Visit to the operator of soft-ice kiosks: hand-over note

They run glazed vending kiosks themselves and pay for every call-out. They want a six-axis collaborative arm, with a gripper for wafer cones, to carry a cone from the rack to the nozzle and on to the hatch. They need 300 arms a year.

**Work**
- 3 kg at the tool face, gripper included.
- Hold an upright cone 700 mm from the arm's vertical axis, gripped anywhere from 100 to 400 mm above the counter.
- Half a turn in 2 s, back to the same spot within 0.5 mm.
- Up to 300 portions a day, every day.
- Cones are 46 mm across the rim and 138 mm long, about 200 g filled. They crack if a finger presses with more than 20 N.

**Kiosk**
- The foot stands inside a 170 mm circle. Four M8 bolts come up through the counter, square on a 110 mm circle. Two 6 mm dowels lie opposite each other on the same circle, 60° round from a bolt.
- The controller supplies 48 V (10 A fuse), 24 V (3 A fuse) and an RS-485 pair through an eight-pole M16 plug. Its door switch and stop button cut both supplies. There is no compressed air.
- Usual draw 150 W.
- Tool face to ISO 9409-1-50-4-M6, as they will fit other tools later.
- Melted ice drips on everything, and staff wipe the arm down nightly.

**People**
- Staff reach in to refill. The arm must stop when it bumps someone, and must not fall when power goes.
- After a stop, staff must be able to move it by hand.

**Repairs**
- One technician with hand tools changes a failed joint on site within two hours, and lifts the whole arm out alone: 18 kg at most.
- They want few kinds of spares in the van.

## Design

**An upright cone at 700 mm**

An upright cone means a level gripper, so the last wrist axis lies level and the one before it stands upright. From the upright axis to the cone I have 86.5 mm to the tool face and 158 mm of gripper. The worst place is a grip height of 400 mm. With the shoulder 137.5 mm above the counter and the wrist turned up, which lifts the gripper by 104.5 mm, the first wrist axis then sits 158 mm above the shoulder. Links of 290 and 297 mm reach √(587² − 158²) = 565 mm there, which puts the cone at 810 mm at least. At the required 700 mm the elbow is still bent by some 70°. I want that, because near the straight arm a small move of the cone asks for a large move of the elbow.

For the wrist I weigh three axes meeting in one point against an offset wrist. The first is easier to compute, but its drives usually sit back in the forearm and work through nested shafts or belts. With an offset wrist each axis is a closed joint that unscrews, and that suits an operator who repairs on site.

**Two joint sizes, three of each**

I take 2.8 kg for a large joint and 1.5 kg for a small one. Stretched level, with 3 kg at the tool face 723 mm out, the masses times their levers come to 6.3 kg·m, so the shoulder holds about 62 N·m.

One size throughout would give the fewest spares. But three large joints at the wrist add 3.9 kg at about 0.62 m, or 24 N·m, and the shoulder would need 86 N·m. A third size for the elbow, which holds only about 29 N·m, would save weight and add another spare. So base, shoulder and elbow share one joint, 108 mm across, and the wrists share one of 84 mm.

Returning within 0.5 mm at 700 mm allows 2.5 arc minutes. A planetary gear with 3 arc minutes of play already gives 0.6 mm. I use strain wave gears with crossed roller bearings, size 20 and size 14.

- **Large:** 121 to 1 with the ring as output, 64 N·m lasting and 113 N·m peak. At 70% efficiency, 64 N·m asks 64 / 121 / 0.7 = 0.76 N·m of a 1.0 N·m motor.
- **Small:** 101 to 1, 7.8 N·m lasting and 28 N·m peak. The first wrist joint holds 3 × 9.81 × 0.136 = 4.0 N·m of load and about 1.4 N·m of its own parts.

For the half turn, the stretched, loaded arm has about 4 kg·m² about the base. Reaching 150°/s in 0.3 s takes 35 N·m, and the turn lasts 1.5 s. The same effort at the shoulder comes on top of its 62 N·m, and 97 N·m stays under the peak.

**Inside a joint**

From output to cap, everything sits round one hollow tube: gear, frameless motor, rear bearing, brake, encoders, drive board. The rotor shaft is stainless 420, with a hardened land for the grease seal.

A brake that drops a pin into a star wheel is thin and cheap in current. With eight arms, though, the rotor may turn 45° before it catches, which is 0.37° at the joint and nearly 5 mm at the tool. I choose a spring-applied friction brake. The large one gives 0.9 × 121 = 109 N·m, above the load and below the gear's peak. It draws 6 W to lift and then holds at half duty, which helps the 150 W.

The cable tube turns with the output, so it also brings the output angle to the rear. One board between two magnetic rings reads both motor and output. Each ring's hub stops on the end of its shaft or tube, so nobody sets the gap by hand.

The board carrier stands on the bearing plate. It steadies the tube and leads the power transistors' heat through a soft pad into the metal.

**Shells**

The joint housing is a hollow T with a bulkhead and a motor sleeve inside, which no straight steel core can leave. At 900 a year of each size I have it gravity die cast in A356 round a sand core, with 3.5 mm walls and 1.5 mm left on machined faces. The base and the elbow bend, 300 of each, are sand cast.

The upper arm and the forearm are turned from 6061 with 2 mm walls at the waist. The gear's peak of 113 N·m puts 7 MPa into the upper arm there and, from the elbow, 13 MPa into the forearm. 6061-T6 yields at about 275 MPa, so strength isn't the issue. The small inner pieces are turned or milled, since their numbers pay for no tools. Caps (PC), trim rings (TPU) and seam rings (NBR) are moulded, because their lips and snap edges need it.

Shells join by a spigot in a socket with radial screws: ten M4 on large seams, eight M3 on small ones. A 113 N·m bend loads the worst M4 with 4 × 113 / (10 × 0.096) = 470 N, and the worst M3 on the forearm with 4 × 113 / (8 × 0.074) = 760 N. An M3 in A2-70 yields in shear at about 1300 N. At nine of the ten seams a silicone band covers the heads. The tool flange has no band, and its heads lie flush in the metal. A rubber lip closes each 2.5 mm gap, and each cap lies on a foam gasket.

**Holding a wafer**

With no air supply, the gripper is electric. A 22 mm gear motor turns a 10 mm pinion between two round racks, so both fingers move together. Each opens 7 mm. The EPDM pads follow the cone's taper; at the middle of the pads it is 26 mm across.

I set the current for 20 N at each rack. Guide friction leaves about two thirds, or 13 N, at the finger. On the cone's sides, which lean 1 in 6 from upright, that carries 2 × 13 / 6 = 4.3 N even without friction, and a filled cone weighs 2 N. The racks leave their closed case through O-rings, and the case holds food-grade grease.

**Wires that twist**

The 48 V feeds only the motors. Brakes and logic run on 24 V, which the motors can't feed back into, so the brakes close once the kiosk cuts its supplies.

Power and data run from board to board through PTFE-lined tubes, 12.3 mm clear in large joints and 9.3 mm in small ones. A full turn twists 127 mm of wire in a large joint, which is 360 / 0.127 = 2830° a metre. I estimate that AWG22 bears 2990. In a small joint it is 109 mm of AWG24, or 3300° a metre against an estimated 3440. Both ends are tied, so that the twist stays in the tube.

**Assembly and repair**

The rotor goes in from the rear on a mandrel, which keeps its magnets off the stator. The gear follows from the front, then the output flange with its tube, then encoders, carrier and board from the rear. Finished joints and links are joined from the base upward, and each harness is passed through and tied before the caps close.

To change a joint, the technician opens the caps at the ends of its harnesses, unplugs and unties them, rolls back its bands and removes the radial screws. In the first two wrist joints the power plug's housing doesn't pass the tube, so it must come off its wires first and go back on afterwards.

**Against the brief**

- **3 kg:** not shown yet. Holding it with the load's centre at the tool face takes 62 of 64 N·m, but on estimated masses, so the first arm must be weighed. Above 64 N·m, the links and wrists must lose weight or the shoulder needs a larger gear. This is the tightest place: a centre 70 mm further out uses up the rest. At 2000 rpm the gear's lasting rating falls to 52 N·m, and 150°/s means 3025 rpm. Stretched, fully loaded moves must stay short; how short has to be worked out from the gear's average torque and speed over a day's work. With gripper and cone alone the shoulder holds about 45 N·m.
- **Reach:** met, at least 810 mm at the worst height, with the wrist turned up.
- **Half turn:** 1.5 s by calculation. Whether the motor keeps up 3025 rpm on 48 V is to be tested.
- **0.5 mm:** to be tested.
- **300 portions a day:** to be tested. The wires have only 4 to 6% in hand on twist, and no hard stop protects them if the controller loses count. Each joint still needs one at both ends of its travel, which the model doesn't have yet.
- **Cone force:** 13 N by estimate, to be tested. It rests on the current limit; the motor's peak torque would crack a cone.
- **Foot, bolts, supply plug and tool face:** met. The foot is 148 mm across; the mated supply plug, 50 mm above the counter, sticks out further, and I still have to ask the operator whether there is room for it outside the 170 mm circle.
- **150 W:** to be tested.
- **Drips and wiping:** to be tested. I claim no sealing class.
- **Stopping on touch:** missed as yet, for want of a second channel. It is sensed from motor current, without a second processor channel, so the door switch remains the real protection. Before release, the touch stop needs a second, independent channel that can stop the arm by itself, and the force of a bump has to be measured. What that channel senses and how it cuts the drives has to be worked out: all eight poles of the supply plug are taken, so none is free for a stop line.
- **Not falling:** met at rest, 109 against 62 N·m. How far the arm sinks while the brakes close is to be tested.
- **Moving by hand:** missed for staff. It needs the 24 V switched back on alone, and a screwed cap off to reach each joint's release button, which is a technician's job. Staff get the key for the 24 V. While a brake is lifted, the drive is to short its motor through the lower transistors, which need only the 24 V, and this should slow the arm's sinking. How fast it still sinks, and how hard it is to push then, is to be tested. Before release, staff must also get a sealed release button on the outside of each cap. Its socket on the drive board, leads that let the cap come off, and their room above the bus wires have to be worked out. The model doesn't have these buttons yet, nor the second channel for the touch stop: its release buttons still sit under the screwed caps.
- **Two-hour joint change:** to be tested.
- **Spares:** met, with two kinds of joint.
- **18 kg:** met by estimate. I book 14.3 kg, and the heavier masses used for the torques add up to 15.8 kg: 12.9 kg of joints, and about 2.9 kg of foot, links, elbow, tool flange, gripper and wires.

design.py (build123d, millimetres) builds the pieces and their assembly, and ends with product, the parts list, where each made piece names the folder of its shop programs. Its other words: bodies: what moves as one, the first standing still; joins: how the copies of a body hold; joints: a tree, each at 0 in the pose drawn; stops: copies that meet at the end of a range; couples: gears, screws, belts and cables; order: each copy with the way it comes from, and how far; show: about six seconds of the product at work; stands: false if it is held, hung or bolted down; mounted: what a wall, door or bench holds; yearly: how many are made in a year; spec: the ratings, loads, sizes and flows of such a product; drives: what moves each axis; tools: tool points with their payload; harnesses: wires and cables with their ends, holds and runs, cut to length. Part 1 of 3:

FILE: design.py
"""Six-axis collaborative arm of a vending kiosk, 3 kg payload, with a gripper for wafer cones."""

import math
from collections import defaultdict
from types import SimpleNamespace

from build123d import *


# ---------------------------------------------------------------- links and pose

BASE_H = 78  # counter to the top of the base
UPPER_ARM = 290  # J2 to J3
FOREARM = 297  # J3 to J4
SEAM = 2.5  # gap between two shells, shut by a rubber ring
SLANT = 14  # of the cap faces, which are highest on the neck's side
WALL = 3.5  # of the castings
STOCK = 1.5  # left on cast faces that are machined

BASE_TURN = 68  # where the supply socket points
HEADING = 223  # J1: where the shoulder points
LEAN = 14  # J2: upper arm from upright
RISE = 11  # J3: forearm from level
TILT = 5  # J4: the axis of J5 from upright
SWING = 98  # J5
ROLL = 11  # J6

# ---------------------------------------------------------------- joints
# A joint's frame: z = 0 at the mouth of its housing, +z toward the cap, +x toward the neck.

BAND_T = 2  # cover band over the seam screws
LIP_SQUEEZE, STRETCH = 0.6, 0.012  # of a seam ring's lip and skirt
SPIGOT_PLAY = 0.1  # on the diameter of a spigot in its socket
PIN_D, PIN_L, PIN_OUT = 3, 6, 2.5  # dowel that clocks a spigot
PIN_GRIP = 0.02  # interference of a pressed dowel
SINK = 0.25  # of a countersunk head below a round face
LABYRINTH, MOUTH_GAP = 3, 0.5  # the output flange's rim inside the mouth
PILOT = 6  # length of the gear's register
BULKHEAD = 6
SEAL_W, SEAL_H = 4, 3.5  # lip seal: width and radial height
SLEEVE_WALL = 3.8  # round the stator
BOND = 0.05  # adhesive gap on a diameter
REGISTER = 0.01  # play on a diameter that centres the gear or a bearing
AIR_GAP = 0.6
BRAKE_H = 12
BRAKE_LEAD = 72  # angle at which the brake's leads leave
SPRING_PLAY, SPRING_PRESS = 0.5, 0.2  # wave spring: its play in the bearing's seat, and how far its crests reach into the ring that they press on
POST_ANGLES = (45, 135, 225, 315)
POST_BOSS = 8
LONG_PILLAR = 18
TIE_POST_H, TIE_POST_HEAD, TIE_POST_RIM = 13, 8, 1.5  # post for a cable tie, and the head that keeps the tie on
BOARD_T = 1.6
RING_H, RING_T, RING_GAP = 4.9, 1.5, 1.4  # encoder ring with its hub, the ring alone, and its distance from the reader board
HUB_WALL, HUB_PILOT, HUB_PLAY = 3.2, 1, 0.03  # a ring's hub: its wall, the wall inside the ring, and the adhesive gap on a diameter
HUB_LIP, HUB_SOCKET = 1, 4.5  # the motor's hub sits on the shaft's end by a lip, the output's on the tube's end by the floor of its socket
HUB_PIN_D, HUB_PIN_L, HUB_PIN_Z, NOTCH_W = 1.5, 4, 3.2, 1.54  # pin that keys a hub, its distance from the ring's face, and its notch
CAM_PILOT_L, CAM_PLAY = 3, 0.014  # short g6 register of the wave generator
CAM_PIN_D, CAM_PIN_L, CAM_PIN_OUT = 2, 8, 4  # dowel that clocks it before the register enters
LEG_H, LEG_W, DECK_T, DECK_GAP = 23.5, 7, 2.5, 3.5  # board carrier: its legs, its deck, and the room under the drive board
KERB_W, KERB_H = 1.3, 1.5  # ring on the bearing plate that centres the brake and the carrier
TUBE_GRIP = 0.03  # interference of the cable tube in the output flange
TUBE_BEARING_H, TUBE_BEARING_W = 3, 4  # section of the bearings 6701 and 6702
GUARD_PLUG, GUARD_COLLAR, PRONG_H, PRONG_W, PRONG_T = 4.5, 1, 6.6, 5, 3.2  # wire guard, and its prong for a cable tie
GUARD_PIN_Z, GUARD_PIN_HOLE = 2.5, 1.7  # the guard's cross pin: its level above the bearing, and its hole through the guard's wall
TIE_Z, TIE_GROOVE, TIE_DEEP = 3.5, 3.2, 1.2  # groove in the prong for a tie 2.5 wide: level, width, depth
LINER_T, LINER_PLAY, MOUTH_R = 0.3, 0.1, 1.5  # PTFE liner of the cable tube, and the output flange's mouth over which it is flared
SCALLOP_D, SHAFT_HOLE_D = 14, 6  # holes that lighten the output flanges and the large rotor shaft
HEAT_PAD = (28, 6, 4)  # soft pad under the power transistors, as sold
CAP_WALL, CAP_SUNK, CAP_BEAD = 1.6, 4.6, 0.4
CAP_GASKET_T, CAP_GASKET_SET, CAP_BOSS = 1.5, 1, 3.8  # foam gasket under a cap, free and squeezed, and the bosses that stop the screws
TRIM_FOOT, TRIM_SQUEEZE, TRIM_GRIP = 1.9, 0.3, 0.2  # a trim ring's foot presses on the housing, and its eye hugs the cap
CAP_SCREWS = (0, 120, 240)
LIP_T, LUG_D, LUG_T, LUG_THREAD = 3.2, 8, 7.5, 4.2  # ledge and screw lugs under the cap; their holes are blind
WAY_ROUND, WAY_FLAT = 1.2, 0.8  # milled clearance of ledge and lugs from the bearing plate and the drive board


def joint_size(**sizes):
    """One size of joint, with the levels of its stack worked out from the output to the cap."""
    j = SimpleNamespace(**sizes)
    j.r = j.d / 2
    j.blend = j.neck - j.band  # where the neck's blend ends and its socket's floor lies
    j.spigot_r = (j.socket - SPIGOT_PLAY) / 2
    j.spigot_l = SEAM + j.band
    j.tube_z = -j.spigot_l - j.boss + 2
    j.front_z = j.spline_z - 0.3 - j.bearing_w
    j.cam_top = j.spline_z + j.spline_w + 2
    j.seat = j.spline_z + j.gear_l
    j.stack_z = j.seat + BULKHEAD + 1 + j.coil
    j.plate_z = j.stack_z + j.stack + j.coil + 1
    j.pad_z = j.plate_z + 3
    j.brake_z = j.pad_z + j.web
    j.rear_z = j.brake_z - j.bearing_w
    j.reader_z = j.brake_z + LONG_PILLAR
    j.motor_code_z = j.reader_z - RING_GAP
    j.shaft_top = j.motor_code_z - HUB_LIP
    j.code_z = j.reader_z + BOARD_T + RING_GAP
    j.deck_z = j.brake_z + LEG_H + DECK_T
    j.drive_z = j.deck_z + DECK_GAP
    j.steady_z, j.steady_d = j.code_z + RING_H + 1.3, j.tube + 2 * TUBE_BEARING_H  # the cable tube's bearing
    j.guard_z = j.steady_z + TUBE_BEARING_W
    j.tube_top = j.code_z + HUB_SOCKET
    j.cable_r = (j.tube - 2 - LINER_PLAY) / 2 - LINER_T
    j.prong_z = j.guard_z + GUARD_PLUG + GUARD_COLLAR
    j.kerb_r, j.hub_r = j.brake_d / 2 + KERB_W, j.steady_d / 2 + 1.5
    j.cap_screw_r, j.lip_r, j.recess_r = (j.cap / 2 + more for more in (2.8, 3.5, 6.3))
    return j


LARGE = joint_size(
    name="Large", d=108, neck_z=57, neck=67, face=119, edge=1.5, ring=104, cap=87, rise=6.5,
    band=11, socket=96, screws=10, screw=4, screw_l=10, screw_z=5.1, boss=6, tube=15, shaft_bore=16, shaft_holes=8, link_bore=84, relief=1, clip=4, clip_at=72,
    gear=20, gear_d=90, gear_l=29, gear_grip=20.5, gear_pcd=84, gear_screws=12, race=73, teeth_d=52,
    spline_z=-1.5, spline_d=70, spline_w=7.5, out_pcd=62, out_screws=16, out_screw_l=16,
    cam_bore=21, cam_pcd=27.5, cam_screw=3, cam_screw_l=10, journal=20, bearing_d=32, bearing_w=7, spring_h=1.6, spring_free=3.3, spring_w=3.4, spring_t=0.4, land=35,
    stator=70, stator_bore=51, stack=14, coil=5, rim=2, rotor_bore=40, web=5, brake_d=58,
    post_r=39.5, plate_r=43.5, flat_x=38, flat_y=35.7, way_r=10.5, leg_y=12, bridge_y=22, code_d=56, pole_pairs=64, phases="UVW",
    leg_sunk=5,  # counterbores that keep the heads of the board carrier's screws below its deck
    ratio=120, rated=64, peak=113, amps=6.8, preload=90,  # the gear's limits for lasting and repeated load; the peak takes 12 A
)
SMALL = joint_size(
    name="Small", d=84, neck_z=49, neck=53, face=99, edge=2, ring=79, cap=65, rise=7,
    band=9, socket=74, screws=8, screw=3, screw_l=8, screw_z=4.5, boss=3.5, tube=12, shaft_bore=12.6, shaft_holes=0, link_bore=64, relief=2, clip=3, clip_at=90,
    gear=14, gear_d=70, gear_l=23.5, gear_grip=15.5, gear_pcd=64, gear_screws=8, race=53, teeth_d=36,
    spline_z=0, spline_d=50, spline_w=6, out_pcd=44, out_screws=8, out_screw_l=16,
    cam_bore=16, cam_pcd=20, cam_screw=2, cam_screw_l=8, journal=15, bearing_d=24, bearing_w=5, spring_h=1.2, spring_free=2.3, spring_w=2.4, spring_t=0.35, land=25,
    stator=50, stator_bore=35, stack=8, coil=4, rim=1.6, rotor_bore=26, web=3.5, brake_d=44,
    post_r=29, plate_r=33, flat_x=28, flat_y=26.3, way_r=8.5, leg_y=10, bridge_y=15, code_d=30, pole_pairs=32, phases="WVU",
    leg_sunk=4.5,  # the carrier's screws end flush with the bearing plate, clear of the cast motor sleeve
    ratio=100, rated=7.8, peak=28, amps=1.4, preload=65,  # the gear's ratings; the peak takes 5 A
)
GEAR_THREAD = 4.5  # engagement of the gear's M3 screws

# ---------------------------------------------------------------- base, tubes and elbow

BASE_D, BASE_RIM, BASE_FLARE, BASE_WAIST = 148, 14, 48, 56  # foot, its upright rim, the flare's radius and top
BASE_LIFT = 0.5  # the bell stands on the foot plate, clear of the counter
FOOT_D, FOOT_T, FOOT_BORE, FOOT_PCD, FOOT_BOLT, FOOT_DOWEL = 136, 14, 88, 110, 8, 6
FOOT_DOWELS = (105, 285)  # holes for the counter's dowels
BELL_SCREWS, BELL_SCREW, BELL_SCREW_Z, BELL_THREAD = 6, 6, 6.5, 14  # clamp the bell to the foot plate: count, size, level under their heads, tapped depth
BELL_DOWEL_AT, BELL_BOSS, BELL_BOSS_H = 180, 12, 20  # dowel that clocks the bell, and the cast bosses
DOWEL_L, DOWEL_OUT = 12, 5  # of the 6 mm dowels
POST_R, POST_AT = 48, 60  # the post to which the supply wires and the data pair are tied
RIM_SCREWS, RIM_SCREW_Z = (0, 120, 240), 7.5
INLET_Z, INLET_X, INLET_FACE, INLET_PAD = 50, 53, 22, 46.5  # supply socket: height, spot face and its diameter, back of its pad
INLET_THREAD = (16, 1)
INLET_MARGIN = 4  # of the pad round the spot face
UPPER_WAIST, FORE_WAIST = 104, 77
TUBE_WALL = 2
CLIP_W, CLIP_T, CLIP_BEND, CLIP_HOLE, CLIP_LEG = 10, 1.2, 1, 4.4, 8  # nylon P-clip in each spigot: band, bend, screw hole, and from the bundle's side to the screw
CLIP_SPACER = (3.2, 7, 2.5)  # bore, diameter, height
ELBOW_DEPTH, ELBOW_OUT = 56, 68  # from the face at J3 to the forearm's axis, and from J3 to the forearm's seam
UPPER_TUBE = UPPER_ARM - 2 * (LARGE.neck + SEAM)
FORE_TUBE = FOREARM - ELBOW_OUT - SMALL.neck - 2 * SEAM

# ---------------------------------------------------------------- tool flange and gripper

FLANGE_L, FLANGE_D = 35, 77
FLANGE_ROOM, FLANGE_FLOOR = 68, 11.5
FLANGE_KEYWAY, FLANGE_KEYWAY_R = 40.5, 1.25  # the dowel's keyway ends inside the wall: its floor and its corners
ISO_D, ISO_H, ISO_RECESS, ISO_DEEP, ISO_PCD, ISO_PIN = 63, 6.2, 31.5, 6.2, 50, 6  # ISO 9409-1-50-4-M6
ISO_THREAD, ISO_PIN_DEEP = 9, 7  # its holes are blind
LEAD_HOLE = 26  # for the gripper's plug
BUTTON_AT, PORT_AT, PORT_Z, PORT_SEAT = 315, 55, 18, 37.6  # button and tool socket: angles, level, spot faces
BUTTON_THREAD, PORT_THREAD = (10, 0.75), (8, 0.5)
GRIP_PORT_R, PORT_HEAD = 7, 2  # the gripper's socket, sunk by its head's height in the floor of the recess
TOOL_BOARD_D, TOOL_BOARD_PCD, TOOL_SPACER = 56, 42, 1.5
TOOL_BOARD_SCREWS = (12, 160, 265)
TIE_BRIDGE, TIE_HOLE, TIE_PITCH = (-12, -1), 3, 6  # two holes in the tool board for a cable tie
ADAPTER_D, ADAPTER_T = 64, 9
ADAPTER_HOLES, ADAPTER_HOLE_Z = (22.5, 112.5, 202.5, 292.5), 3.5
KEY_OUT = 1.2  # of the pin that clocks the gripper on its adapter
BODY_D, BODY_L, NOSE_D, TIP_D = 71, 116, 37, 34
MOTOR_D, MOTOR_L, MOTOR_PCD, MOTOR_BOSS = 22, 53.7, 17, 12
HEAD_L, HEAD_RIM, HEAD_PILOT, HEAD_SCREW_R, COVER_T = 13, 1.5, 33.5, 14.2, 2
MODULE, TEETH, BACKLASH = 0.5, 20, 0.04
PITCH_R = MODULE * TEETH / 2
GASKET_T, GASKET_SET = 0.5, 0.4  # free and squeezed
RACK_D, RACK_PLAY, RACK_Z, RACK_ENDS = 6, 0.04, 6.5, (-10.5, 19.5)  # round rack: its level in the head, its tail and its shoulder
RACK_Y = PITCH_R - MODULE + RACK_D / 2
RACK_GAPS = range(-6, 3)  # tooth gaps, in pitches from the pinion's axis
RACK_CORD, RACK_GROOVE, RACK_GROOVE_X = 1, 7.6, 10.8  # O-ring round a rack: its cord, and the diameter and floor of its groove
GLAND_D, GLAND_L, GLAND_X, GLAND_GRIP = 8.5, 3, 12.2, 0.04  # ring that is pressed onto a shoulder and shuts that groove
GUIDE_D, GUIDE_L, GUIDE_AT = 2, 8, (-7.5, 8, 4.5)  # pin in a rack, which keeps it from turning and ends its travel
TENON_W, TENON_L, TENON_PLAY, ARM_T, ARM_W = 4, 1.5, 0.06, 5, 8  # a rack's end, and the heel of the finger that sits on it
SQUEEZE, OPENING = 1, 7  # travel of each finger from where it holds a cone
CONE_AT = 158  # tool face to the axis of the cone
JAW_R, JAW_T, JAW_H, JAW_ARC, PAD_ARC = 16, 3, 21, (-30, 50), (-25, 45)
CONE_D, CONE_L, CONE_TIP = 46, 138, 78  # wafer cone; its tip lies this far under the gripper's axis

UP = (Align.CENTER, Align.CENTER, Align.MIN)
DOWN = (Align.CENTER, Align.CENTER, Align.MAX)
FLIP = Rot(180, 0, 0)
CLEAR = {2: 2.4, 2.5: 2.9, 3: 3.4, 4: 4.5, 5: 5.5, 6: 6.6}
CLOSE = {2: 2.2, 2.5: 2.7, 3: 3.2}
HEAD = {2: 3.8, 2.5: 4.5, 3: 5.5, 6: 10}
HEAD_PLAY = 0.5  # in a counterbore


# ---------------------------------------------------------------- shared sketches and frames

def section(outer, inner=()):
    """The half section of a round piece. Both lists run upward in (r, z); a third number is the radius of an arc to that point, clockwise if positive."""
    with BuildSketch(Plane.XZ) as half:
        with BuildLine():
            for side in (outer, inner):
                for a, b in zip(side, side[1:]):
                    RadiusArc(a[:2], b[:2], b[2]) if len(b) > 2 else Line(a[:2], b[:2])
            if inner:
                Line(outer[0][:2], inner[0][:2])
            Line(outer[-1][:2], (inner[-1] if inner else outer[0])[:2])
        make_face()
    return half.sketch


def turned(outer, inner=()):
    with BuildPart() as piece:
        revolve(section(outer, inner), Axis.Z)
    return piece.part


def ring(bore, d, low, high, edge=0.0):
    """The profile of a plain ring, with chamfered edges."""
    side = lambda r, e: [(r + e, low), (r, low + abs(e)), (r, high - abs(e)), (r + e, high)] if e and r else [(r, low), (r, high)]
    return side(d / 2, -edge), side(bore / 2, edge)


def polar(r, angle, z=0.0):
    return r * math.cos(math.radians(angle)), r * math.sin(math.radians(angle)), z


def spaced(count, offset=0.5):
    return [(k + offset) * 360 / count for k in range(count)]


def circle_of(r, angles, z=0.0):
    return [polar(r, a, z) for a in angles]


def radial(r, angles, z):
    """Frames on a cylinder, each with its z pointing outward."""
    return [Rot(0, 0, a) * Pos(r, 0, z) * Rot(0, 90, 0) for a in angles]


def sink_r(screw):
    """Mouth of the countersink for an ISO 10642 head."""
    return 1.12 * screw + SINK


def neck_frame(j):
    return Pos(j.neck, 0, j.neck_z) * Rot(0, 90, 0)


def cap_frame(j):
    return Pos(0, 0, j.face) * Rot(0, -SLANT, 0)


def gear_holes(j, z):
    return circle_of(j.gear_pcd / 2, [a + 45 for a in spaced(j.gear_screws)], z)


def output_holes(j, z):
    return circle_of(j.out_pcd / 2, spaced(j.out_screws, 0), z)


def output_screw_z(j):
    return j.spline_z + j.spline_w + GEAR_THREAD - j.out_screw_l


def cam_holes(j, z):
    return circle_of(j.cam_pcd / 2, spaced(4), z)


def brake_holes(j, z):
    return circle_of(j.brake_d / 2 - 3, spaced(3), z)


def carrier_holes(j, z):
    return [(x * (j.flat_x - 3.3), y * j.leg_y, z) for x, y in ((1, 1), (-1, 1), (-1, -1), (1, -1))]


def socket_holes(j):
    """A socket's frame: z = 0 on its end face, the piece below it, the dowel's slot at +x."""
    return radial(j.r - BAND_T, spaced(j.screws), -j.screw_z)


def spigot_holes(j):
    """A spigot's frame: z = 0 on its shoulder, the spigot below it, the dowel at +x."""
    return radial(j.spigot_r, spaced(j.screws), -SEAM - j.screw_z)


def spigot_pin(j):
    return radial(j.spigot_r, [0], -SEAM - 2.5)[0]


PIN_SLOT = (PIN_D + 0.06, 4.6)  # width and depth


def socket_bore(j):
    return [(j.socket / 2, -j.band), (j.socket / 2, -0.5), (j.socket / 2 + 0.5, 0)]


def socket_cut(j):
    """What is cut from a shell to make its socket: bore, band seat and the dowel's slot."""
    with BuildPart() as cut:
        revolve(section(socket_bore(j), [(0, -j.band), (0, 0)]), Axis.Z)
        revolve(section(*ring(j.d - 2 * BAND_T, j.d + 2, -j.band, 0)), Axis.Z)
        with Locations((j.r - 4, 0, 0)):
            Box(8, *PIN_SLOT, align=DOWN)
    return cut.part


# ---------------------------------------------------------------- joint housing

def tee(j, r, low):
    """Barrel and neck of radius r, which flow into each other through two quarter bends and a flat cheek on each side."""
    b, z, top = j.blend, j.neck_z, j.face + j.r
    half = lambda level, side: Edge.make_three_point_arc((0, -r, level), (side * r, 0, level), (0, r, level))
    lip = lambda side: Edge.make_three_point_arc((b, -r, z), (b, 0, z + side * r), (b, r, z))
    k = b * (1 - math.sqrt(0.5))
    faces = [Face.extrude(half(low, -1), (0, 0, top - low)), Face.extrude(half(low, 1), (0, 0, z - b - low)), Face.extrude(half(z + b, 1), (0, 0, top - z - b))]
    for side in (-1, 1):
        y = side * r
        faces.append(Face.revolve(half(z + side * b, 1), 90, Axis((b, 0, z + side * b), (0, -side, 0))))
        faces.append(Face.extrude(lip(side), (j.band, 0, 0)))
        faces.append(Face(Wire([Edge.make_line((0, y, z - b), (0, y, z + b)), *(Edge.make_three_point_arc((0, y, z + s * b), (k, y, z + s * k), (b, y, z)) for s in (-1, 1))])))
    faces += [Face(Wire([half(level, 1), half(level, -1)])) for level in (low, top)]
    faces.append(Face(Wire([lip(1), lip(-1)])).moved(Pos(j.band, 0, 0)))
    return Solid(Shell(faces))


def housing_skin(j):
    with BuildPart() as skin:
        add(tee(j, j.r, 0))
        split(bisect_by=Plane(cap_frame(j)), keep=Keep.BOTTOM)
        fillet(skin.faces().filter_by(GeomType.PLANE).sort_by(Axis.Z)[-1].edges(), j.edge)
    return skin.part


def neck_bore(j):
    return j.socket / 2 - 3


def housing_room(j, past):
    """The hollow as it is cast, running on past the three openings."""
    floor, sleeve = j.seat + BULKHEAD, j.stator / 2 + SLEEVE_WALL
    with BuildPart() as room:
        add(tee(j, j.r - WALL, 0))
        split(bisect_by=Plane(cap_frame(j)).offset(-CAP_SUNK - LIP_T), keep=Keep.BOTTOM)
        fillet(room.faces().filter_by(GeomType.PLANE).sort_by(Axis.Z)[-1].edges(), 2)
        split(bisect_by=Plane.YZ.offset(j.blend - 4.5), keep=Keep.BOTTOM)
        with Locations(neck_frame(j) * Pos(0, 0, past)):
            Cylinder(neck_bore(j), past + j.band + 6, align=DOWN)
        with Locations(cap_frame(j) * Pos(0, 0, past)):
            Cylinder(j.lip_r, past + CAP_SUNK + LIP_T + 1, align=DOWN)
        with BuildSketch(Plane(cap_frame(j)).offset(STOCK)):  # lugs for the cap's screws
            with PolarLocations(j.cap_screw_r + 4, len(CAP_SCREWS)):
                SlotCenterToCenter(8, LUG_D)
        extrude(amount=-STOCK - CAP_SUNK - LUG_T, mode=Mode.SUBTRACT)
        wall = [(j.r - 1, -1), (j.r - 1, floor - 2), (j.r - 3, floor), (sleeve + 1.5, floor), (sleeve, floor + 1.5, 1.5), (sleeve, j.pad_z - 1)]
        revolve(section(wall, [(0, -1), (0, j.pad_z - 1)]), Axis.Z, mode=Mode.SUBTRACT)  # gear case, bulkhead and motor sleeve
        with Locations(*circle_of(j.post_r, POST_ANGLES, j.seat)):
            Cylinder(POST_BOSS / 2, j.pad_z + STOCK - j.seat, align=UP, mode=Mode.SUBTRACT)
        with Locations((0, j.stator / 2, j.stack_z + j.stack - 0.5)):  # notch for the motor's leads
            Box(12, 12, 12, align=UP)
        gear, seal, motor = j.gear_d / 2 - STOCK, j.land / 2 - 0.5, j.stator / 2 - j.rim - 1
        front, rear = j.seat - STOCK, floor + STOCK
        barrel = [(gear, -past), (gear, front - 3), (gear - 3, front, -3), (seal, front), (seal, rear), (motor - 3, rear), (motor, rear + 3, -3), (motor, j.pad_z)]
        revolve(section(barrel, [(0, -past), (0, j.pad_z)]), Axis.Z)
    return room.part


def housing_bores(j):
    """The machined diameters along the barrel: mouth, gear register, seal seat, shaft hole, room for the end windings, stator seat."""
    return j.socket + 2 * MOUTH_GAP, j.gear_d + REGISTER, j.land + 2 * SEAL_H, j.land + 3, j.stator - j.rim, j.stator + BOND


def way_in(j):
    """What is milled free along the joint's axis, through the cast ledge and lugs."""
    with BuildSketch() as free:
        add(plate_outline(j, WAY_ROUND, WAY_FLAT))
        fillet(free.vertices(), j.way_r)
    return free.sketch


def housing(j):
    mouth, gear, seal, shaft, coil, stator = (d / 2 for d in housing_bores(j))
    step, floor = j.seat - PILOT, j.seat + BULKHEAD
    bores = [(mouth + 0.4, 0), (mouth, 0.4), (mouth, step), (gear + 0.4, step), (gear, step + 0.4), (gear, j.seat), (seal + 0.4, j.seat), (seal, j.seat + 0.4), (seal, j.seat + SEAL_W),
             (shaft, j.seat + SEAL_W), (shaft, floor), (coil, floor), (coil, j.stack_z), (stator, j.stack_z), (stator, j.pad_z + 2)]
    with BuildPart() as case:
        add(housing_skin(j))
        add(housing_room(j, 3), mode=Mode.SUBTRACT)
        revolve(section(bores, [(0, 0), (0, j.pad_z + 2)]), Axis.Z, mode=Mode.SUBTRACT)
        with Locations(*circle_of(j.post_r, POST_ANGLES, j.pad_z)):
            Cylinder(POST_BOSS / 2 + 0.5, 3, align=UP, mode=Mode.SUBTRACT)
            Cylinder(1.5, 10, align=DOWN, mode=Mode.SUBTRACT)
        with Locations(*gear_holes(j, j.seat)):
            Cylinder(1.5, BULKHEAD + 2, align=UP, mode=Mode.SUBTRACT)
        with Locations(cap_frame(j)):
            Cylinder(j.recess_r, 2 * CAP_SUNK, mode=Mode.SUBTRACT)
            with Locations(*circle_of(j.cap_screw_r, CAP_SCREWS)):
                Cylinder(1, CAP_SUNK + LUG_THREAD + 0.6, align=DOWN, mode=Mode.SUBTRACT)
        extrude(Pos(0, 0, j.deck_z) * way_in(j), j.r, mode=Mode.SUBTRACT)
        with Locations(neck_frame(j)):
            add(socket_cut(j), mode=Mode.SUBTRACT)
            with Locations(*socket_holes(j)):
                add(countersink(j.screw, 6), mode=Mode.SUBTRACT)
    return case.part


def countersink(screw, depth):
    r, top = CLEAR[screw] / 2, sink_r(screw)
    return turned([(r, -depth), (r, r - top), (top + 0.5, 0.5)], [(0, -depth), (0, 0.5)])


# ---------------------------------------------------------------- made pieces inside a joint

def output_flange_profile(j):
    face, end, bore, boss = -j.spigot_l, -j.spigot_l - j.boss, j.tube / 2 - 1, j.tube / 2 + 3.5
    floor, seat, pilot, tube = j.front_z - j.spring_h, j.bearing_d / 2 + 0.005, (j.spline_d + REGISTER) / 2, (j.tube - REGISTER - TUBE_GRIP) / 2
    outer = [(boss - 0.5, end), (boss, end + 0.5), (boss, face), (j.spigot_r - 0.6, face), (j.spigot_r, face + 0.6), (j.spigot_r, LABYRINTH - 0.5), (j.spigot_r - 0.5, LABYRINTH)]
    inner = [(bore + MOUTH_R, end), (bore, end + MOUTH_R, MOUTH_R), (bore, j.tube_z), (tube, j.tube_z), (tube, floor - 0.3), (tube + 0.3, floor), (seat, floor), (seat, j.spline_z - 0.4),
             (seat + 0.4, j.spline_z), (pilot, j.spline_z), (pilot, LABYRINTH - 0.5), (pilot + 0.5, LABYRINTH)]
    return outer, inner


def spigot_tap_depth(j):
    return j.screw_l + SINK - (j.r - BAND_T - j.socket / 2) + 1.2


def output_pocket(j):
    """Inner and outer diameter of the groove in which the screw heads lie."""
    return j.bearing_d + 5, round(j.socket - 2 * spigot_tap_depth(j) - 7)


def output_scallops(j):
    """Between the radial screws, but not at the dowel."""
    return circle_of(j.socket / 2 - 2 - SCALLOP_D / 2, spaced(j.screws, 0)[1:], output_screw_z(j))


def output_flange(j):
    with BuildPart() as flange:
        revolve(section(*output_flange_profile(j)), Axis.Z)
        with Locations(*output_holes(j, output_screw_z(j))):
            Cylinder(CLEAR[3] / 2, 30, mode=Mode.SUBTRACT)
        revolve(section(*ring(*output_pocket(j), -j.spigot_l, output_screw_z(j))), Axis.Z, mode=Mode.SUBTRACT)
        with Locations(*output_scallops(j)):
            Cylinder(SCALLOP_D / 2, j.spigot_l, align=DOWN, mode=Mode.SUBTRACT)
        with Locations(*spigot_holes(j)):
            Hole(j.screw / 2, spigot_tap_depth(j) + 1.3)
        with Locations(spigot_pin(j)):
            Hole((PIN_D - PIN_GRIP) / 2, PIN_L - PIN_OUT + 1)
    return flange.part


def cable_tube_profile(j):
    """Ground outside: it is pressed into the output flange, and carries the hub of the output's code ring."""
    return ring(j.tube - 2, j.tube - REGISTER, j.tube_z, j.tube_top, 0.3)


def hub_pin_levels(j):
    """Of the motor's hub and of the output's."""
    return j.motor_code_z - HUB_PIN_Z, j.code_z + HUB_PIN_Z


def hub_pin(bore, z):
    return radial(bore / 2 + HUB_WALL, [90], z)[0]


def notch_floor(z):
    return z - HUB_PIN_D / 2 - 0.3


def cable_tube(j):
    with BuildPart() as tube:
        revolve(section(*cable_tube_profile(j)), Axis.Z)
        with Locations((0, j.tube / 2, notch_floor(hub_pin_levels(j)[1]))):
            Box(NOTCH_W, j.tube / 2, RING_H, align=UP, mode=Mode.SUBTRACT)
    return tube.part


def motor_hub_profile(j):
    r, top = j.journal / 2, j.motor_code_z
    rim, pilot, seat, low = r + HUB_WALL, r + HUB_PILOT - HUB_PLAY / 2, r + (REGISTER + HUB_PLAY) / 2, top - RING_H
    outer = [(rim - 0.2, low), (rim, low + 0.2), (rim, top - RING_T), (pilot, top - RING_T), (pilot, top - 0.3), (pilot - 0.3, top)]
    return outer, [(seat + 0.3, low), (seat, low + 0.3), (seat, j.shaft_top), (j.shaft_bore / 2, j.shaft_top), (j.shaft_bore / 2, top)]


def output_hub_profile(j):
    """Its neck runs in the bearing in the carrier."""
    r, low, top = j.tube / 2, j.code_z, j.guard_z
    rim, pilot, seat, neck, shoulder = r + HUB_WALL, r + HUB_PILOT - HUB_PLAY / 2, r + (HUB_PLAY - REGISTER) / 2, r - REGISTER, j.steady_z - 0.3
    outer = [(pilot - 0.3, low), (pilot, low + 0.3), (pilot, low + RING_T), (rim, low + RING_T), (rim, low + RING_H), (pilot, low + RING_H), (pilot, shoulder), (neck, shoulder),
             (neck, top - 0.3), (neck - 0.3, top)]
    return outer, [(seat + 0.3, low), (seat, low + 0.3), (seat, j.tube_top), (r - 1, j.tube_top), (r - 1, top)]


def code_hub(profile, pin_frame):
    """It stops on the end of its shaft or tube, is keyed to it by a pin in a notch, and is held by retaining compound."""
    with BuildPart() as hub:
        revolve(section(*profile), Axis.Z)
        with Locations(pin_frame):
            Hole((HUB_PIN_D - PIN_GRIP) / 2, HUB_PIN_L)
    return hub.part


def motor_hub_pin(j):
    return hub_pin(j.journal, hub_pin_levels(j)[0])


def output_hub_pin(j):
    return hub_pin(j.tube, hub_pin_levels(j)[1])


def liner_profile(j):
    """Flared hot at both ends after fitting, so that the wires touch no metal in the tube or at its mouth."""
    bore, r, low, top = j.cable_r, j.cable_r + LINER_T, -j.spigot_l - j.boss, j.guard_z
    outer = [(r + MOUTH_R + 0.5, low), (r + MOUTH_R, low), (r, low + MOUTH_R, MOUTH_R), (r, top), (r + 0.8, top)]
    return outer, [(r + MOUTH_R + 0.5, low - LINER_T), (r + MOUTH_R, low - LINER_T), (bore, low + MOUTH_R, MOUTH_R + LINER_T), (bore, top), (r, top + LINER_T, LINER_T), (r + 0.8, top + LINER_T)]


def wire_guard_profile(j):
    """Pressed into the carrier above the bearing, and pinned. It stands still, and keeps the wires off the turning liner's edge."""
    plug, bore, low, neck, top = j.steady_d / 2 + 0.04, j.cable_r, j.guard_z + 0.1, j.prong_z - GUARD_COLLAR, j.prong_z + PRONG_H
    outer = [(plug - 0.3, low), (plug, low + 0.3), (plug, neck), (j.hub_r, neck), (j.hub_r, j.prong_z), (bore + PRONG_T, j.prong_z), (bore + PRONG_T, top)]
    return outer, [(plug - 1.5, low), (plug - 1.5, low + 0.7), (bore, low + 0.7), (bore, top - 1), (bore + 1, top, 1)]


def tie_groove(j):
    """Its diameter and its two ends."""
    return 2 * (j.cable_r + PRONG_T - TIE_DEEP), j.prong_z + TIE_Z - TIE_GROOVE / 2, j.prong_z + TIE_Z + TIE_GROOVE / 2


def guard_pin(j):
    """Through the carrier's hub, opposite the prong. It holds the guard against the twist and the push of the wires."""
    return radial(j.hub_r, [270], j.guard_z + GUARD_PIN_Z)[0]


def wire_guard(j):
    floor, *ends = tie_groove(j)
    with BuildPart() as guard:
        revolve(section(*wire_guard_profile(j)), Axis.Z)
        revolve(section(*ring(floor, 2 * j.hub_r, *ends)), Axis.Z, mode=Mode.SUBTRACT)
        with BuildSketch(Plane.XY.offset(j.prong_z)):  # all of the sleeve but the prong
            Circle(j.hub_r)
            Rectangle(PRONG_W, j.tube, align=(Align.CENTER, Align.MIN), mode=Mode.SUBTRACT)
        extrude(amount=PRONG_H, mode=Mode.SUBTRACT)
        with Locations(guard_pin(j)):
            Hole(GUARD_PIN_HOLE / 2, j.hub_r)
    return guard.part


def tie_post_profile():
    r, head, neck, bore, mouth = HEAD[3] / 2, TIE_POST_HEAD / 2, TIE_POST_H - TIE_POST_RIM, CLOSE[3] / 2, sink_r(3) - SINK
    outer = [(r, 0), (r, neck), (head - 0.4, neck), (head, neck + 0.4), (head, TIE_POST_H - 0.4), (head - 0.4, TIE_POST_H)]
    return outer, [(bore, 0), (bore, TIE_POST_H - mouth + bore), (mouth, TIE_POST_H)]


def make_tie_post():
    return turned(*tie_post_profile())


def rotor_shaft_profile(j):
    journal, land, seat = j.journal / 2 + 0.005, j.land / 2, j.rotor_bore / 2 - 0.015  # journals k5
    pilot, start, low, high = (j.cam_bore - CAM_PLAY) / 2, j.cam_top - CAM_PILOT_L, j.stack_z - 2, j.stack_z + j.stack + 2
    outer = [(journal - 0.4, j.front_z), (journal, j.front_z + 0.7), (journal, start - 0.5), (pilot, start + 0.5), (pilot, j.cam_top),
             (land - 0.5, j.cam_top), (land - 0.5, j.seat - 2.5), (land, j.seat - 1.3), (land, low - 1), (seat - 0.3, low - 1),
             (seat, low - 0.4), (seat, high), (seat + 1.5, high), (seat + 1.5, high + 1.5), (journal + 1.3, high + 1.5), (journal + 1.3, j.rear_z), (journal, j.rear_z), (journal, j.shaft_top - 0.7),
             (journal - 0.4, j.shaft_top)]
    return outer, ring(j.shaft_bore, j.journal, j.front_z, j.shaft_top, 0.3)[1]


def shaft_waist(j):
    """Diameter and ends of the groove that lightens the shaft between the cam's screws and the seal."""
    return j.journal + 1, j.cam_top + 2 * j.cam_screw + 3, j.seat - 2.5


def shaft_holes(j):
    """From the rotor's collar down to the end of the stack."""
    return circle_of((j.rotor_bore - SHAFT_HOLE_D) / 2 - 2, spaced(j.shaft_holes), j.stack_z + j.stack + 3.5)


def shaft_flat(j):
    """Distance from the axis, and lower end, of the two flats that drive the brake's disc."""
    return j.journal / 2 - 0.5, j.brake_z + 4


def rotor_shaft(j):
    (flat, low), (waist, *ends) = shaft_flat(j), shaft_waist(j)
    with BuildPart() as shaft:
        revolve(section(*rotor_shaft_profile(j)), Axis.Z)
        revolve(section(*ring(waist, j.land, *ends)), Axis.Z, mode=Mode.SUBTRACT)
        with Locations((flat + 2, 0, low), (-flat - 2, 0, low)):
            Box(4, j.journal, 20, align=UP, mode=Mode.SUBTRACT)
        with Locations(*cam_holes(j, j.cam_top)):
            Cylinder(j.cam_screw / 2, 2 * j.cam_screw + 1, align=UP, mode=Mode.SUBTRACT)
        with Locations((j.cam_pcd / 2, 0, j.cam_top)):
            Cylinder((CAM_PIN_D - PIN_GRIP) / 2, CAM_PIN_L - CAM_PIN_OUT + 1, align=UP, mode=Mode.SUBTRACT)
        with Locations((0, j.journal / 2, notch_floor(hub_pin_levels(j)[0]))):
            Box(NOTCH_W, j.journal / 2, RING_H, align=UP, mode=Mode.SUBTRACT)
        if j.shaft_holes:
            with Locations(*shaft_holes(j)):
                Cylinder(SHAFT_HOLE_D / 2, j.stack + 3.5, align=DOWN, mode=Mode.SUBTRACT)
    return shaft.part


def plate_outline(j, more=0.0, more_flat=0.0):
    """A disc with three flats, which pass the cap's lugs and leave ways for the wires."""
    with BuildSketch() as outline:
        Circle(j.plate_r + more)
        with Locations((j.flat_x + more_flat, 0)):
            Rectangle(3 * j.plate_r, 2 * (j.flat_y + more_flat), align=(Align.MAX, Align.CENTER), mode=Mode.INTERSECT)
    return outline.sketch


def bearing_plate_profile(j):
    """The bearing's outer ring is caught between the plate's lip and the brake, and takes the gear's thrust both ways."""
    pilot, seat, nest, top = (j.stator + BOND - REGISTER) / 2, j.bearing_d / 2 + 0.005, j.brake_d / 2 + 0.05, j.brake_z + KERB_H  # seat H7
    outer = [(pilot - 0.6, j.plate_z), (pilot, j.plate_z + 0.6), (pilot, j.pad_z), (j.plate_r, j.pad_z), (j.plate_r, j.brake_z - 0.3), (j.plate_r - 0.3, j.brake_z),
             (j.kerb_r - REGISTER / 2, j.brake_z), (j.kerb_r - REGISTER / 2, top - 0.3), (j.kerb_r - 0.3, top)]
    inner = [(seat - 1.3, j.plate_z), (seat - 1.3, j.rear_z), (seat, j.rear_z), (seat, j.brake_z - 0.4), (seat + 0.4, j.brake_z), (nest, j.brake_z), (nest, top)]
    return outer, inner


def bearing_plate(j):
    with BuildPart() as plate:
        revolve(section(*bearing_plate_profile(j)), Axis.Z)
        with Locations((j.flat_x, 0, j.plate_z - 1)):
            Box(3 * j.plate_r, 2 * j.flat_y, 12, align=(Align.MAX, Align.CENTER, Align.MIN), mode=Mode.INTERSECT)
        with Locations(*circle_of(j.post_r, POST_ANGLES, j.brake_z)):
            Hole(CLEAR[3] / 2)
        with Locations(*brake_holes(j, j.brake_z), *carrier_holes(j, j.brake_z)):
            Hole(1.25)
    return plate.part


def carrier_profile(j):
    """The turned cup from which the carrier is milled. Its register and its bearing seat run true to each other."""
    seat, room, under, top = (j.steady_d - REGISTER) / 2, j.tube / 2 + 4.6, j.deck_z - DECK_T, j.guard_z + GUARD_PLUG
    outer = [(j.plate_r, j.brake_z), (j.plate_r, j.deck_z), (room + 1.7, j.deck_z), (room + 1.7, j.drive_z - 1.5), (j.hub_r, j.drive_z - 1.5), (j.hub_r, top)]
    inner = [(j.kerb_r, j.brake_z), (j.kerb_r, under), (room, under), (room, j.steady_z - 0.8), (seat - 0.8, j.steady_z - 0.8), (seat - 0.8, j.steady_z), (seat, j.steady_z), (seat, top - 0.3), (seat + 0.3, top)]
    return outer, inner


def carrier_corner(j):
    """From the axis to the inner sides of the four pads on which the drive board lies."""
    return polar(j.post_r, 45)[0] - 3.5


def board_carrier(j):
    """A table over the brake and the encoders. It holds the cable tube's bearing, and leads the drive board's heat to the bearing plate and the housing."""
    with BuildPart() as carrier:
        revolve(section(*carrier_profile(j)), Axis.Z)
        with BuildSketch(Plane.XY.offset(j.deck_z)):  # pads
            Circle(j.plate_r)
            with PolarLocations(0, 2, angular_range=180):
                Rectangle(2 * carrier_corner(j), j.d, mode=Mode.SUBTRACT)
        extrude(amount=DECK_GAP)
        with BuildSketch(Plane.XY.offset(j.brake_z)):  # all of the wall but four legs
            Rectangle(j.d, j.d)
            with GridLocations(1, 2 * j.leg_y, 1, 2):
                Rectangle(j.d, LEG_W, mode=Mode.SUBTRACT)
        extrude(amount=LEG_H, mode=Mode.SUBTRACT)
        Box(2 * j.flat_x, 2 * j.flat_y, j.face, align=UP, mode=Mode.INTERSECT)
        with Locations(*carrier_holes(j, j.deck_z)):
            CounterBoreHole(CLEAR[2.5] / 2, (HEAD[2.5] + HEAD_PLAY) / 2, j.leg_sunk)
        with Locations(*circle_of(j.post_r, POST_ANGLES, j.drive_z)):
            Hole(1.5)
        with Locations(guard_pin(j)):
            Hole((HUB_PIN_D - PIN_GRIP) / 2, HUB_PIN_L)
    return carrier.part


def heat_pad_place(j):
    return Pos(-2, j.bridge_y + 0.6, j.deck_z)


def make_heat_pad():
    with BuildPart() as pad:
        Box(*HEAT_PAD, align=UP)
    return pad.part


def drive_board_hole(j):
    return 2 * j.hub_r + 0.5


def drive_board(j):
    with BuildPart() as board:
        extrude(plate_outline(j), BOARD_T)
        Hole(drive_board_hole(j) / 2)
        with Locations(*circle_of(j.post_r, POST_ANGLES)):
            Hole(CLOSE[3] / 2)
    return board.part


def reader_outline(j):
    """Half the width of the encoder board, half its length, which leaves room for its socket beside the rings, and its centre hole."""
    half = polar(j.post_r, 45)[0] + 4
    return half, max(half, j.code_d / 2 + 7.7), j.tube + 2


def encoder_board(j):
    half, reach, hole = reader_outline(j)
    with BuildPart() as board:
        with BuildSketch() as outline:
            Rectangle(2 * half, 2 * reach)
            Circle(j.plate_r, mode=Mode.INTERSECT)
            Rectangle(j.d, 2 * j.leg_y + LEG_W + 2, mode=Mode.SUBTRACT)  # notches for the carrier's legs
            Circle(j.kerb_r - 1)
            fillet(outline.vertices().sort_by_distance((0, 0, 0))[:4], 1)
        extrude(amount=BOARD_T)
        Hole(hole / 2)
        with Locations(*circle_of(j.post_r, POST_ANGLES)):
            Hole(CLOSE[3] / 2)
    return board.part


# ---------------------------------------------------------------- caps, rings and bands

def cap_profile(j):
    """A shallow hat. The trim ring snaps under the bead round its crown."""
    r, brim, neck, low = j.cap / 2, j.recess_r - 0.2, j.rise - 2, CAP_GASKET_SET - CAP_SUNK
    outer = [(brim, low), (brim - 0.05, low + CAP_WALL), (r, low + CAP_WALL), (r - CAP_BEAD, neck), (r, neck + 0.4), (r - 1.6, j.rise, -1.7), (0, j.rise)]
    inner = [(r - CAP_WALL + 0.1, low), (r - CAP_WALL - CAP_BEAD, j.rise - CAP_WALL - 0.8), (r - CAP_WALL - CAP_BEAD - 0.8, j.rise - CAP_WALL, -0.9), (0, j.rise - CAP_WALL)]
    return outer, inner


def cap(j):
    with BuildPart() as lid:
        revolve(section(*cap_profile(j)), Axis.Z)
        with Locations(*circle_of(j.cap_screw_r, CAP_SCREWS, -CAP_SUNK)):
            Cylinder(CAP_BOSS / 2, CAP_GASKET_SET, align=UP)
            Hole(CLOSE[2] / 2)
    return lid.part


def cap_gasket_sizes(j):
    return j.cap - 2, 2 * j.recess_r - 0.2


def cap_gasket(j):
    """Soft closed-cell EPDM foam, adhesive toward the cap. It seals the ledge, and each screw's blind hole all round."""
    with BuildPart() as gasket:
        revolve(section(*ring(*cap_gasket_sizes(j), 0, CAP_GASKET_T)), Axis.Z)
        with Locations(*circle_of(j.cap_screw_r, CAP_SCREWS)):
            Hole(CAP_BOSS / 2)
    return gasket.part


def trim_ring_profile(j):
    """As moulded. Snapped on, it roofs the cap's recess and sheds water outward."""
    r, eye, low, top = j.ring / 2, j.cap / 2 - CAP_BEAD - TRIM_GRIP, -TRIM_SQUEEZE, j.rise - 2
    return [(r, low), (r - 0.1, 0.9), (eye + 1.4, top), (eye, top)], [(r - TRIM_FOOT, low), (eye + 0.15, top - 1.3), (eye + 0.02, top - 0.2)]


def seam_ring_profile(j):
    """As moulded: it lies on the socket's end face, a thin skirt grips the spigot, and the next shell bends its lip down."""
    r, skirt, body, tip = j.r - 0.3, (1 - STRETCH) * j.spigot_r, 1.3, SEAM + LIP_SQUEEZE
    return [(r, 0), (r, body), (r - 1.6, body), (r, tip - 0.7), (r - 0.55, tip)], [(skirt, 0), (skirt, 0.9), (j.spigot_r + 0.2, body), (r - 3.3, body)]


def cover_band_profile(j):
    # drawn and cut as it sits; the tube is 3% smaller, and is stretched on
    return ring(j.d - 2 * BAND_T, j.d, -j.band, 0)


# ---------------------------------------------------------------- base, tubes and elbow

def base_outside():
    r, waist = BASE_D / 2, LARGE.r + 0.25
    return [(r, BASE_LIFT), (r - 0.3, BASE_RIM), (r - 2.7, BASE_RIM + 4.8, -6), (waist, BASE_WAIST, BASE_FLARE), (LARGE.r, BASE_H - LARGE.band)]


def base_inside():
    return [(FOOT_D / 2 - 3, FOOT_T), (FOOT_D / 2 - 3.4, FOOT_T + 4.5), (51, 44, BASE_FLARE + 4.5), (neck_bore(LARGE), BASE_H - LARGE.band - 4), (neck_bore(LARGE) - 0.2, BASE_H - LARGE.band)]


def base_profile():
    top = [(r, z + BASE_H) for r, z in socket_bore(LARGE)]
    seat = LARGE.r - BAND_T
    return base_outside() + [(seat, top[0][1]), (seat, BASE_H)], [(FOOT_D / 2 + 0.6, BASE_LIFT), (FOOT_D / 2, BASE_LIFT + 0.6), (FOOT_D / 2, FOOT_T)] + base_inside() + top


def within_bell():
    """The half section of the bell's hollow, grown into its wall."""
    side = [(r + 1.5, *rest) for r, *rest in base_inside()]
    return section(side, [(0, FOOT_T), (0, side[-1][1])])


def inlet_pad():
    """Thickens the wall behind and round the whole spot face, for the supply socket's thread."""
    size = INLET_FACE + 2 * INLET_MARGIN
    with BuildPart() as pad:
        with BuildSketch(Plane.XY.offset(INLET_Z + size / 2)):
            with Locations((INLET_PAD, 0)):
                Rectangle(size, size + 1, align=(Align.MIN, Align.CENTER))
        extrude(amount=-size, taper=1.5)
        revolve(within_bell(), Axis.Z, mode=Mode.INTERSECT)
    return pad.part


BELL_BOSSES = (*spaced(BELL_SCREWS), BELL_DOWEL_AT)


def bell_bosses():
    """They stand on the foot plate and run into the bell's wall."""
    with BuildPart() as bosses:
        with BuildSketch(Plane.XY.offset(FOOT_T)):
            with Locations(*[Rot(0, 0, a) * Pos(FOOT_PCD / 2 + 6, 0) for a in BELL_BOSSES]):
                SlotCenterToCenter(12, BELL_BOSS)
        extrude(amount=BELL_BOSS_H, taper=1.5)
        revolve(within_bell(), Axis.Z, mode=Mode.INTERSECT)
    return bosses.part


INLET = radial(INLET_X, [0], INLET_Z)[0]
RIM_HOLES = radial(BASE_D / 2 - 0.2, RIM_SCREWS, RIM_SCREW_Z)

def make_base():
    with BuildPart() as base:
        revolve(section(*base_profile()), Axis.Z)
        add([inlet_pad(), bell_bosses()])
        with Locations(*circle_of(FOOT_PCD / 2, spaced(BELL_SCREWS), FOOT_T)):
            Cylinder(BELL_SCREW / 2, BELL_THREAD + 1.5, align=UP, mode=Mode.SUBTRACT)
        with Locations(polar(FOOT_PCD / 2, BELL_DOWEL_AT, FOOT_T)):
            Cylinder(FOOT_DOWEL / 2 + 0.05, DOWEL_OUT + 2, align=UP, mode=Mode.SUBTRACT)
        with Locations(INLET):
            Cylinder(INLET_FACE / 2, 12, align=UP, mode=Mode.SUBTRACT)
            Hole(INLET_THREAD[0] / 2, 10)
        with Locations((0, 0, BASE_H)):
            with Locations((LARGE.r - 4, 0, 0)):
                Box(8, *PIN_SLOT, align=DOWN, mode=Mode.SUBTRACT)
            with Locations(*socket_holes(LARGE)):
                add(countersink(LARGE.screw, 6), mode=Mode.SUBTRACT)
        with Locations(*RIM_HOLES):
            add(countersink(5, 7), mode=Mode.SUBTRACT)
    return base.part


def foot_profile():
    return ring(FOOT_BORE, FOOT_D - 0.08, 0, FOOT_T, 0.8)


def make_foot_plate():
    """Screwed to the bell from below. It is tapped for four bolts from under the counter, with holes for two dowels."""
    with BuildPart() as foot:
        revolve(section(*foot_profile()), Axis.Z)
        with Locations(*circle_of(FOOT_PCD / 2, spaced(4), FOOT_T)):
            Hole(FOOT_BOLT / 2)
        with Locations(*circle_of(FOOT_PCD / 2, FOOT_DOWELS, FOOT_T)):
            Hole(FOOT_DOWEL / 2)
        with Locations(*[Pos(*p) * FLIP for p in circle_of(FOOT_PCD / 2, spaced(BELL_SCREWS))]):
            CounterBoreHole(CLEAR[BELL_SCREW] / 2, (HEAD[BELL_SCREW] + HEAD_PLAY) / 2, BELL_SCREW_Z)
        with Locations(polar(FOOT_PCD / 2, BELL_DOWEL_AT, FOOT_T)):
            Hole((FOOT_DOWEL - PIN_GRIP) / 2)
        with Locations(polar(POST_R, POST_AT, FOOT_T)):
            Hole(1.5)
        with Locations(*radial(FOOT_D / 2, RIM_SCREWS, RIM_SCREW_Z)):
            Hole(2.5, 14)
    return foot.part


def link_profile(j, length, waist):
    """A waisted tube with a spigot at each end. Its hollow widens toward the ends with the outside."""
    dip, bore, end = j.r - waist / 2, j.link_bore / 2, j.spigot_l
    arc = (length ** 2 / 4 + dip ** 2) / (2 * dip)
    room = waist / 2 - TUBE_WALL
    wide = room + j.relief
    ramp = 3 + wide - bore
    outer = [(j.spigot_r - 0.6, -end), (j.spigot_r, 0.6 - end), (j.spigot_r, 0), (j.r, 0), (j.r, length, arc), (j.spigot_r, length), (j.spigot_r, length + end - 0.6), (j.spigot_r - 0.6, length + end)]
    half = [(bore + 0.5, -end), (bore, 0.5 - end), (bore, 3), (wide, ramp), (wide, ramp + 7), (room, length / 3)]
    return outer, half + [(r, length - z) for r, z in half[::-1]]


def link_ends(length):
    return Pos(0, 0, 0), Pos(0, 0, length) * Rot(180, 0, 0)


def clip_hole(j):
    """For the screw of a cable clip, between two of a spigot's radial screws, where the socket covers it."""
    return radial(j.spigot_r, [j.clip_at], -SEAM - j.screw_z)[0]


def link(j, length, waist):
    with BuildPart() as tube:
        revolve(section(*link_profile(j, length, waist)), Axis.Z)
        with Locations(*link_ends(length)):
            with Locations(*spigot_holes(j)):
                Hole(j.screw / 2, 8)
            with Locations(spigot_pin(j)):
                Hole((PIN_D - PIN_GRIP) / 2, 8)
            with Locations(clip_hole(j)):
                add(countersink(3, 8), mode=Mode.SUBTRACT)
    return tube.part


def make_upper_arm():
    return link(LARGE, UPPER_TUBE, UPPER_WAIST)


def make_forearm():
    return link(SMALL, FORE_TUBE, FORE_WAIST)


ELBOW_END = Pos(ELBOW_OUT, 0, -ELBOW_DEPTH) * Rot(0, 90, 0) * Rot(0, 0, 180)
ELBOW_SOCKETS = ((LARGE, Pos(0, 0, 0)), (SMALL, ELBOW_END))
ELBOW_WALL, ELBOW_LEDGE = 4, 4  # the wall thickens toward each socket's floor


def elbow_circles(less=0.0, ledge=0.0):
    """A fan of circles round the bend, which narrow from the large size to the small."""
    reach, drop, count, circles = ELBOW_OUT - SMALL.band, ELBOW_DEPTH - LARGE.band, 6, []
    for k in range(count + 1):
        c, s, _ = polar(1, 90 * k / count)
        crook, back = (Vector(reach - (reach + side * LARGE.r) * c, 0, -LARGE.band - (drop + side * SMALL.r) * s) for side in (-1, 1))
        r = (crook - back).length / 2 - less - ledge * (2 * k / count - 1) ** 2
        circles.append(Plane((crook + back) / 2, x_dir=crook - back, z_dir=Vector(0, 1, 0).cross(crook - back)) * Wire.make_circle(r))
    return circles


def socket_collar(j):
    with BuildPart() as collar:
        revolve(section([(j.r - BAND_T, -j.band), (j.r - BAND_T, 0)], socket_bore(j)), Axis.Z)
        with Locations((j.r - 4, 0, 0)):
            Box(8, *PIN_SLOT, align=DOWN, mode=Mode.SUBTRACT)
        with Locations(*socket_holes(j)):
            add(countersink(j.screw, 6), mode=Mode.SUBTRACT)
    return collar.part


def make_elbow():
    outside, inside = elbow_circles(), elbow_circles(ELBOW_WALL, ELBOW_LEDGE)
    walls = [*Shell.make_loft(outside).faces(), *Shell.make_loft(inside).faces(), *(Face(outside[k], [inside[k]]) for k in (0, -1))]
    with BuildPart() as elbow:
        add(Solid(Shell(walls)))
        add([frame * socket_collar(j) for j, frame in ELBOW_SOCKETS])
    return elbow.part


# ---------------------------------------------------------------- tool flange, in a socket's frame

FLANGE_INSIDE = FLANGE_FLOOR - FLANGE_L
BUTTON, PORT = radial(PORT_SEAT, (BUTTON_AT, PORT_AT), -PORT_Z)
GRIP_PORT = Pos(GRIP_PORT_R, 0, ISO_DEEP + PORT_HEAD - FLANGE_L) * FLIP
ISO_PIN_AT = 90
FLANGE_HOLES = radial(SMALL.r, spaced(SMALL.screws), -SMALL.screw_z)  # the bright collar is flush with the wrist and takes no band


def tool_flange_profile():
    r, collar, face, iso, recess = FLANGE_D / 2, SMALL.r, -FLANGE_L, ISO_D / 2 - 0.01, ISO_RECESS / 2
    outer = [(iso - 0.5, face), (iso, face + 0.5), (iso, face + ISO_H), (r - 1.5, face + ISO_H), (r, face + ISO_H + 1.5), (r, -SMALL.band - 3), (collar, -SMALL.band), (collar, 0)]
    inner = [(recess + 0.5, face), (recess, face + 0.5), (recess, face + ISO_DEEP), (0, face + ISO_DEEP), (0, FLANGE_INSIDE), (FLANGE_ROOM / 2, FLANGE_INSIDE), (FLANGE_ROOM / 2, -SMALL.band)]
    return outer, inner + socket_bore(SMALL)


def make_tool_flange():
    with BuildPart() as flange:
        revolve(section(*tool_flange_profile()), Axis.Z)
        with BuildSketch():
            with Locations((FLANGE_KEYWAY, 0)):
                RectangleRounded(8, PIN_SLOT[0], FLANGE_KEYWAY_R, align=(Align.MAX, Align.CENTER))
        extrude(amount=-PIN_SLOT[1], mode=Mode.SUBTRACT)
        with Locations(*FLANGE_HOLES):
            add(countersink(SMALL.screw, 6), mode=Mode.SUBTRACT)
        with Locations(*circle_of(ISO_PCD / 2, spaced(4), -FLANGE_L)):
            Cylinder(3, ISO_THREAD + 1.5, align=UP, mode=Mode.SUBTRACT)
        with Locations(polar(ISO_PCD / 2, ISO_PIN_AT, -FLANGE_L)):
            Cylinder(ISO_PIN / 2, ISO_PIN_DEEP + 1, align=UP, mode=Mode.SUBTRACT)
        with Locations(*circle_of(TOOL_BOARD_PCD / 2, TOOL_BOARD_SCREWS, FLANGE_INSIDE)):
            Cylinder(1.25, 6.5, align=DOWN, mode=Mode.SUBTRACT)
        for frame, (size, _) in ((BUTTON, BUTTON_THREAD), (PORT, PORT_THREAD), (GRIP_PORT, PORT_THREAD)):
            with Locations(frame):
                Cylinder(size / 2 + 2, 3, align=UP, mode=Mode.SUBTRACT)
                Hole(size / 2, 6)
    return flange.part


def make_tool_board():
    with BuildPart() as board:
        Cylinder(TOOL_BOARD_D / 2, BOARD_T, align=UP)
        with Locations(*circle_of(TOOL_BOARD_PCD / 2, TOOL_BOARD_SCREWS)):
            Hole(CLOSE[2.5] / 2)
        with Locations((GRIP_PORT_R, 0)):
            Hole(PORT_THREAD[0] / 2 + 1)
        with Locations(TIE_BRIDGE):
            with GridLocations(TIE_PITCH, 1, 2, 1):
                Hole(TIE_HOLE / 2)
    return board.part


# ---------------------------------------------------------------- gripper: z = 0 on the tool face, +y up the cone

def adapter_profile():
    pilot, r, hole = ISO_RECESS / 2 - 0.02, ADAPTER_D / 2 - 0.025, LEAD_HOLE / 2
    return [(pilot - 0.5, -4), (pilot, -3.5), (pilot, 0), (r, 0), (r, ADAPTER_T - 0.6), (r - 0.6, ADAPTER_T)], [(hole + 0.5, -4), (hole, -3.5), (hole, ADAPTER_T - 0.5), (hole + 0.5, ADAPTER_T)]


ADAPTER_SEAT = 3  # under the heads of its M6 screws
BODY_HOLES = radial(BODY_D / 2, ADAPTER_HOLES, ADAPTER_HOLE_Z)
KEY = radial(ADAPTER_D / 2, [0], ADAPTER_HOLE_Z)[0]
KEYWAY_R, KEYWAY_TOP = ADAPTER_D / 2 + KEY_OUT - 0.4, ADAPTER_HOLE_Z + 2  # centre of its round floor, and its end


def make_gripper_adapter():
    with BuildPart() as adapter:
        revolve(section(*adapter_profile()), Axis.Z)
        with Locations(*circle_of(ISO_PCD / 2, spaced(4), ADAPTER_T)):
            CounterBoreHole(CLEAR[6] / 2, (HEAD[6] + HEAD_PLAY) / 2, ADAPTER_T - ADAPTER_SEAT)
        with Locations(polar(ISO_PCD / 2, -ISO_PIN_AT)):
            Hole((ISO_PIN - PIN_GRIP) / 2)
        with Locations(*radial(ADAPTER_D / 2, ADAPTER_HOLES, ADAPTER_HOLE_Z)):
            Hole(1.5, 9)
        with Locations(KEY):
            Hole((PIN_D - PIN_GRIP) / 2, PIN_L - KEY_OUT + 1)
    return adapter.part


def gripper_body_profile():
    r, seat, pilot, bore, low = BODY_D / 2, ADAPTER_D / 2, HEAD_PILOT / 2 - 0.025, MOTOR_D / 2 + 0.5, 0.5 - ISO_H
    outer = [(r, low), (r, 7.5), (r - 1.6, 12.5, -9), (26.5, 31, 50), (NOSE_D / 2, BODY_L - HEAD_RIM, 900), (pilot, BODY_L - HEAD_RIM), (pilot, BODY_L - 0.4), (pilot - 0.4, BODY_L)]
    inner = [(seat + 0.5, low), (seat, low + 0.5), (seat, ADAPTER_T), (seat - 1.5, ADAPTER_T), (23.8, 29), (18.8, 76), (17, 100), (bore, 106), (bore, BODY_L - 0.5), (bore + 0.5, BODY_L)]
    return outer, inner


def make_gripper_body():
    with BuildPart() as body:
        revolve(section(*gripper_body_profile()), Axis.Z)
        with Locations(*BODY_HOLES):
            add(countersink(3, 4), mode=Mode.SUBTRACT)
        with Locations(*circle_of(HEAD_SCREW_R, spaced(4, 0), BODY_L)):
            Cylinder(1, 7.5, align=DOWN, mode=Mode.SUBTRACT)
        with BuildSketch(Plane.XY.offset(KEYWAY_TOP)):
            SlotCenterPoint((KEYWAY_R - 2, 0), (KEYWAY_R, 0), PIN_SLOT[0])
        extrude(amount=-KEYWAY_TOP - ISO_H, mode=Mode.SUBTRACT)
    return body.part
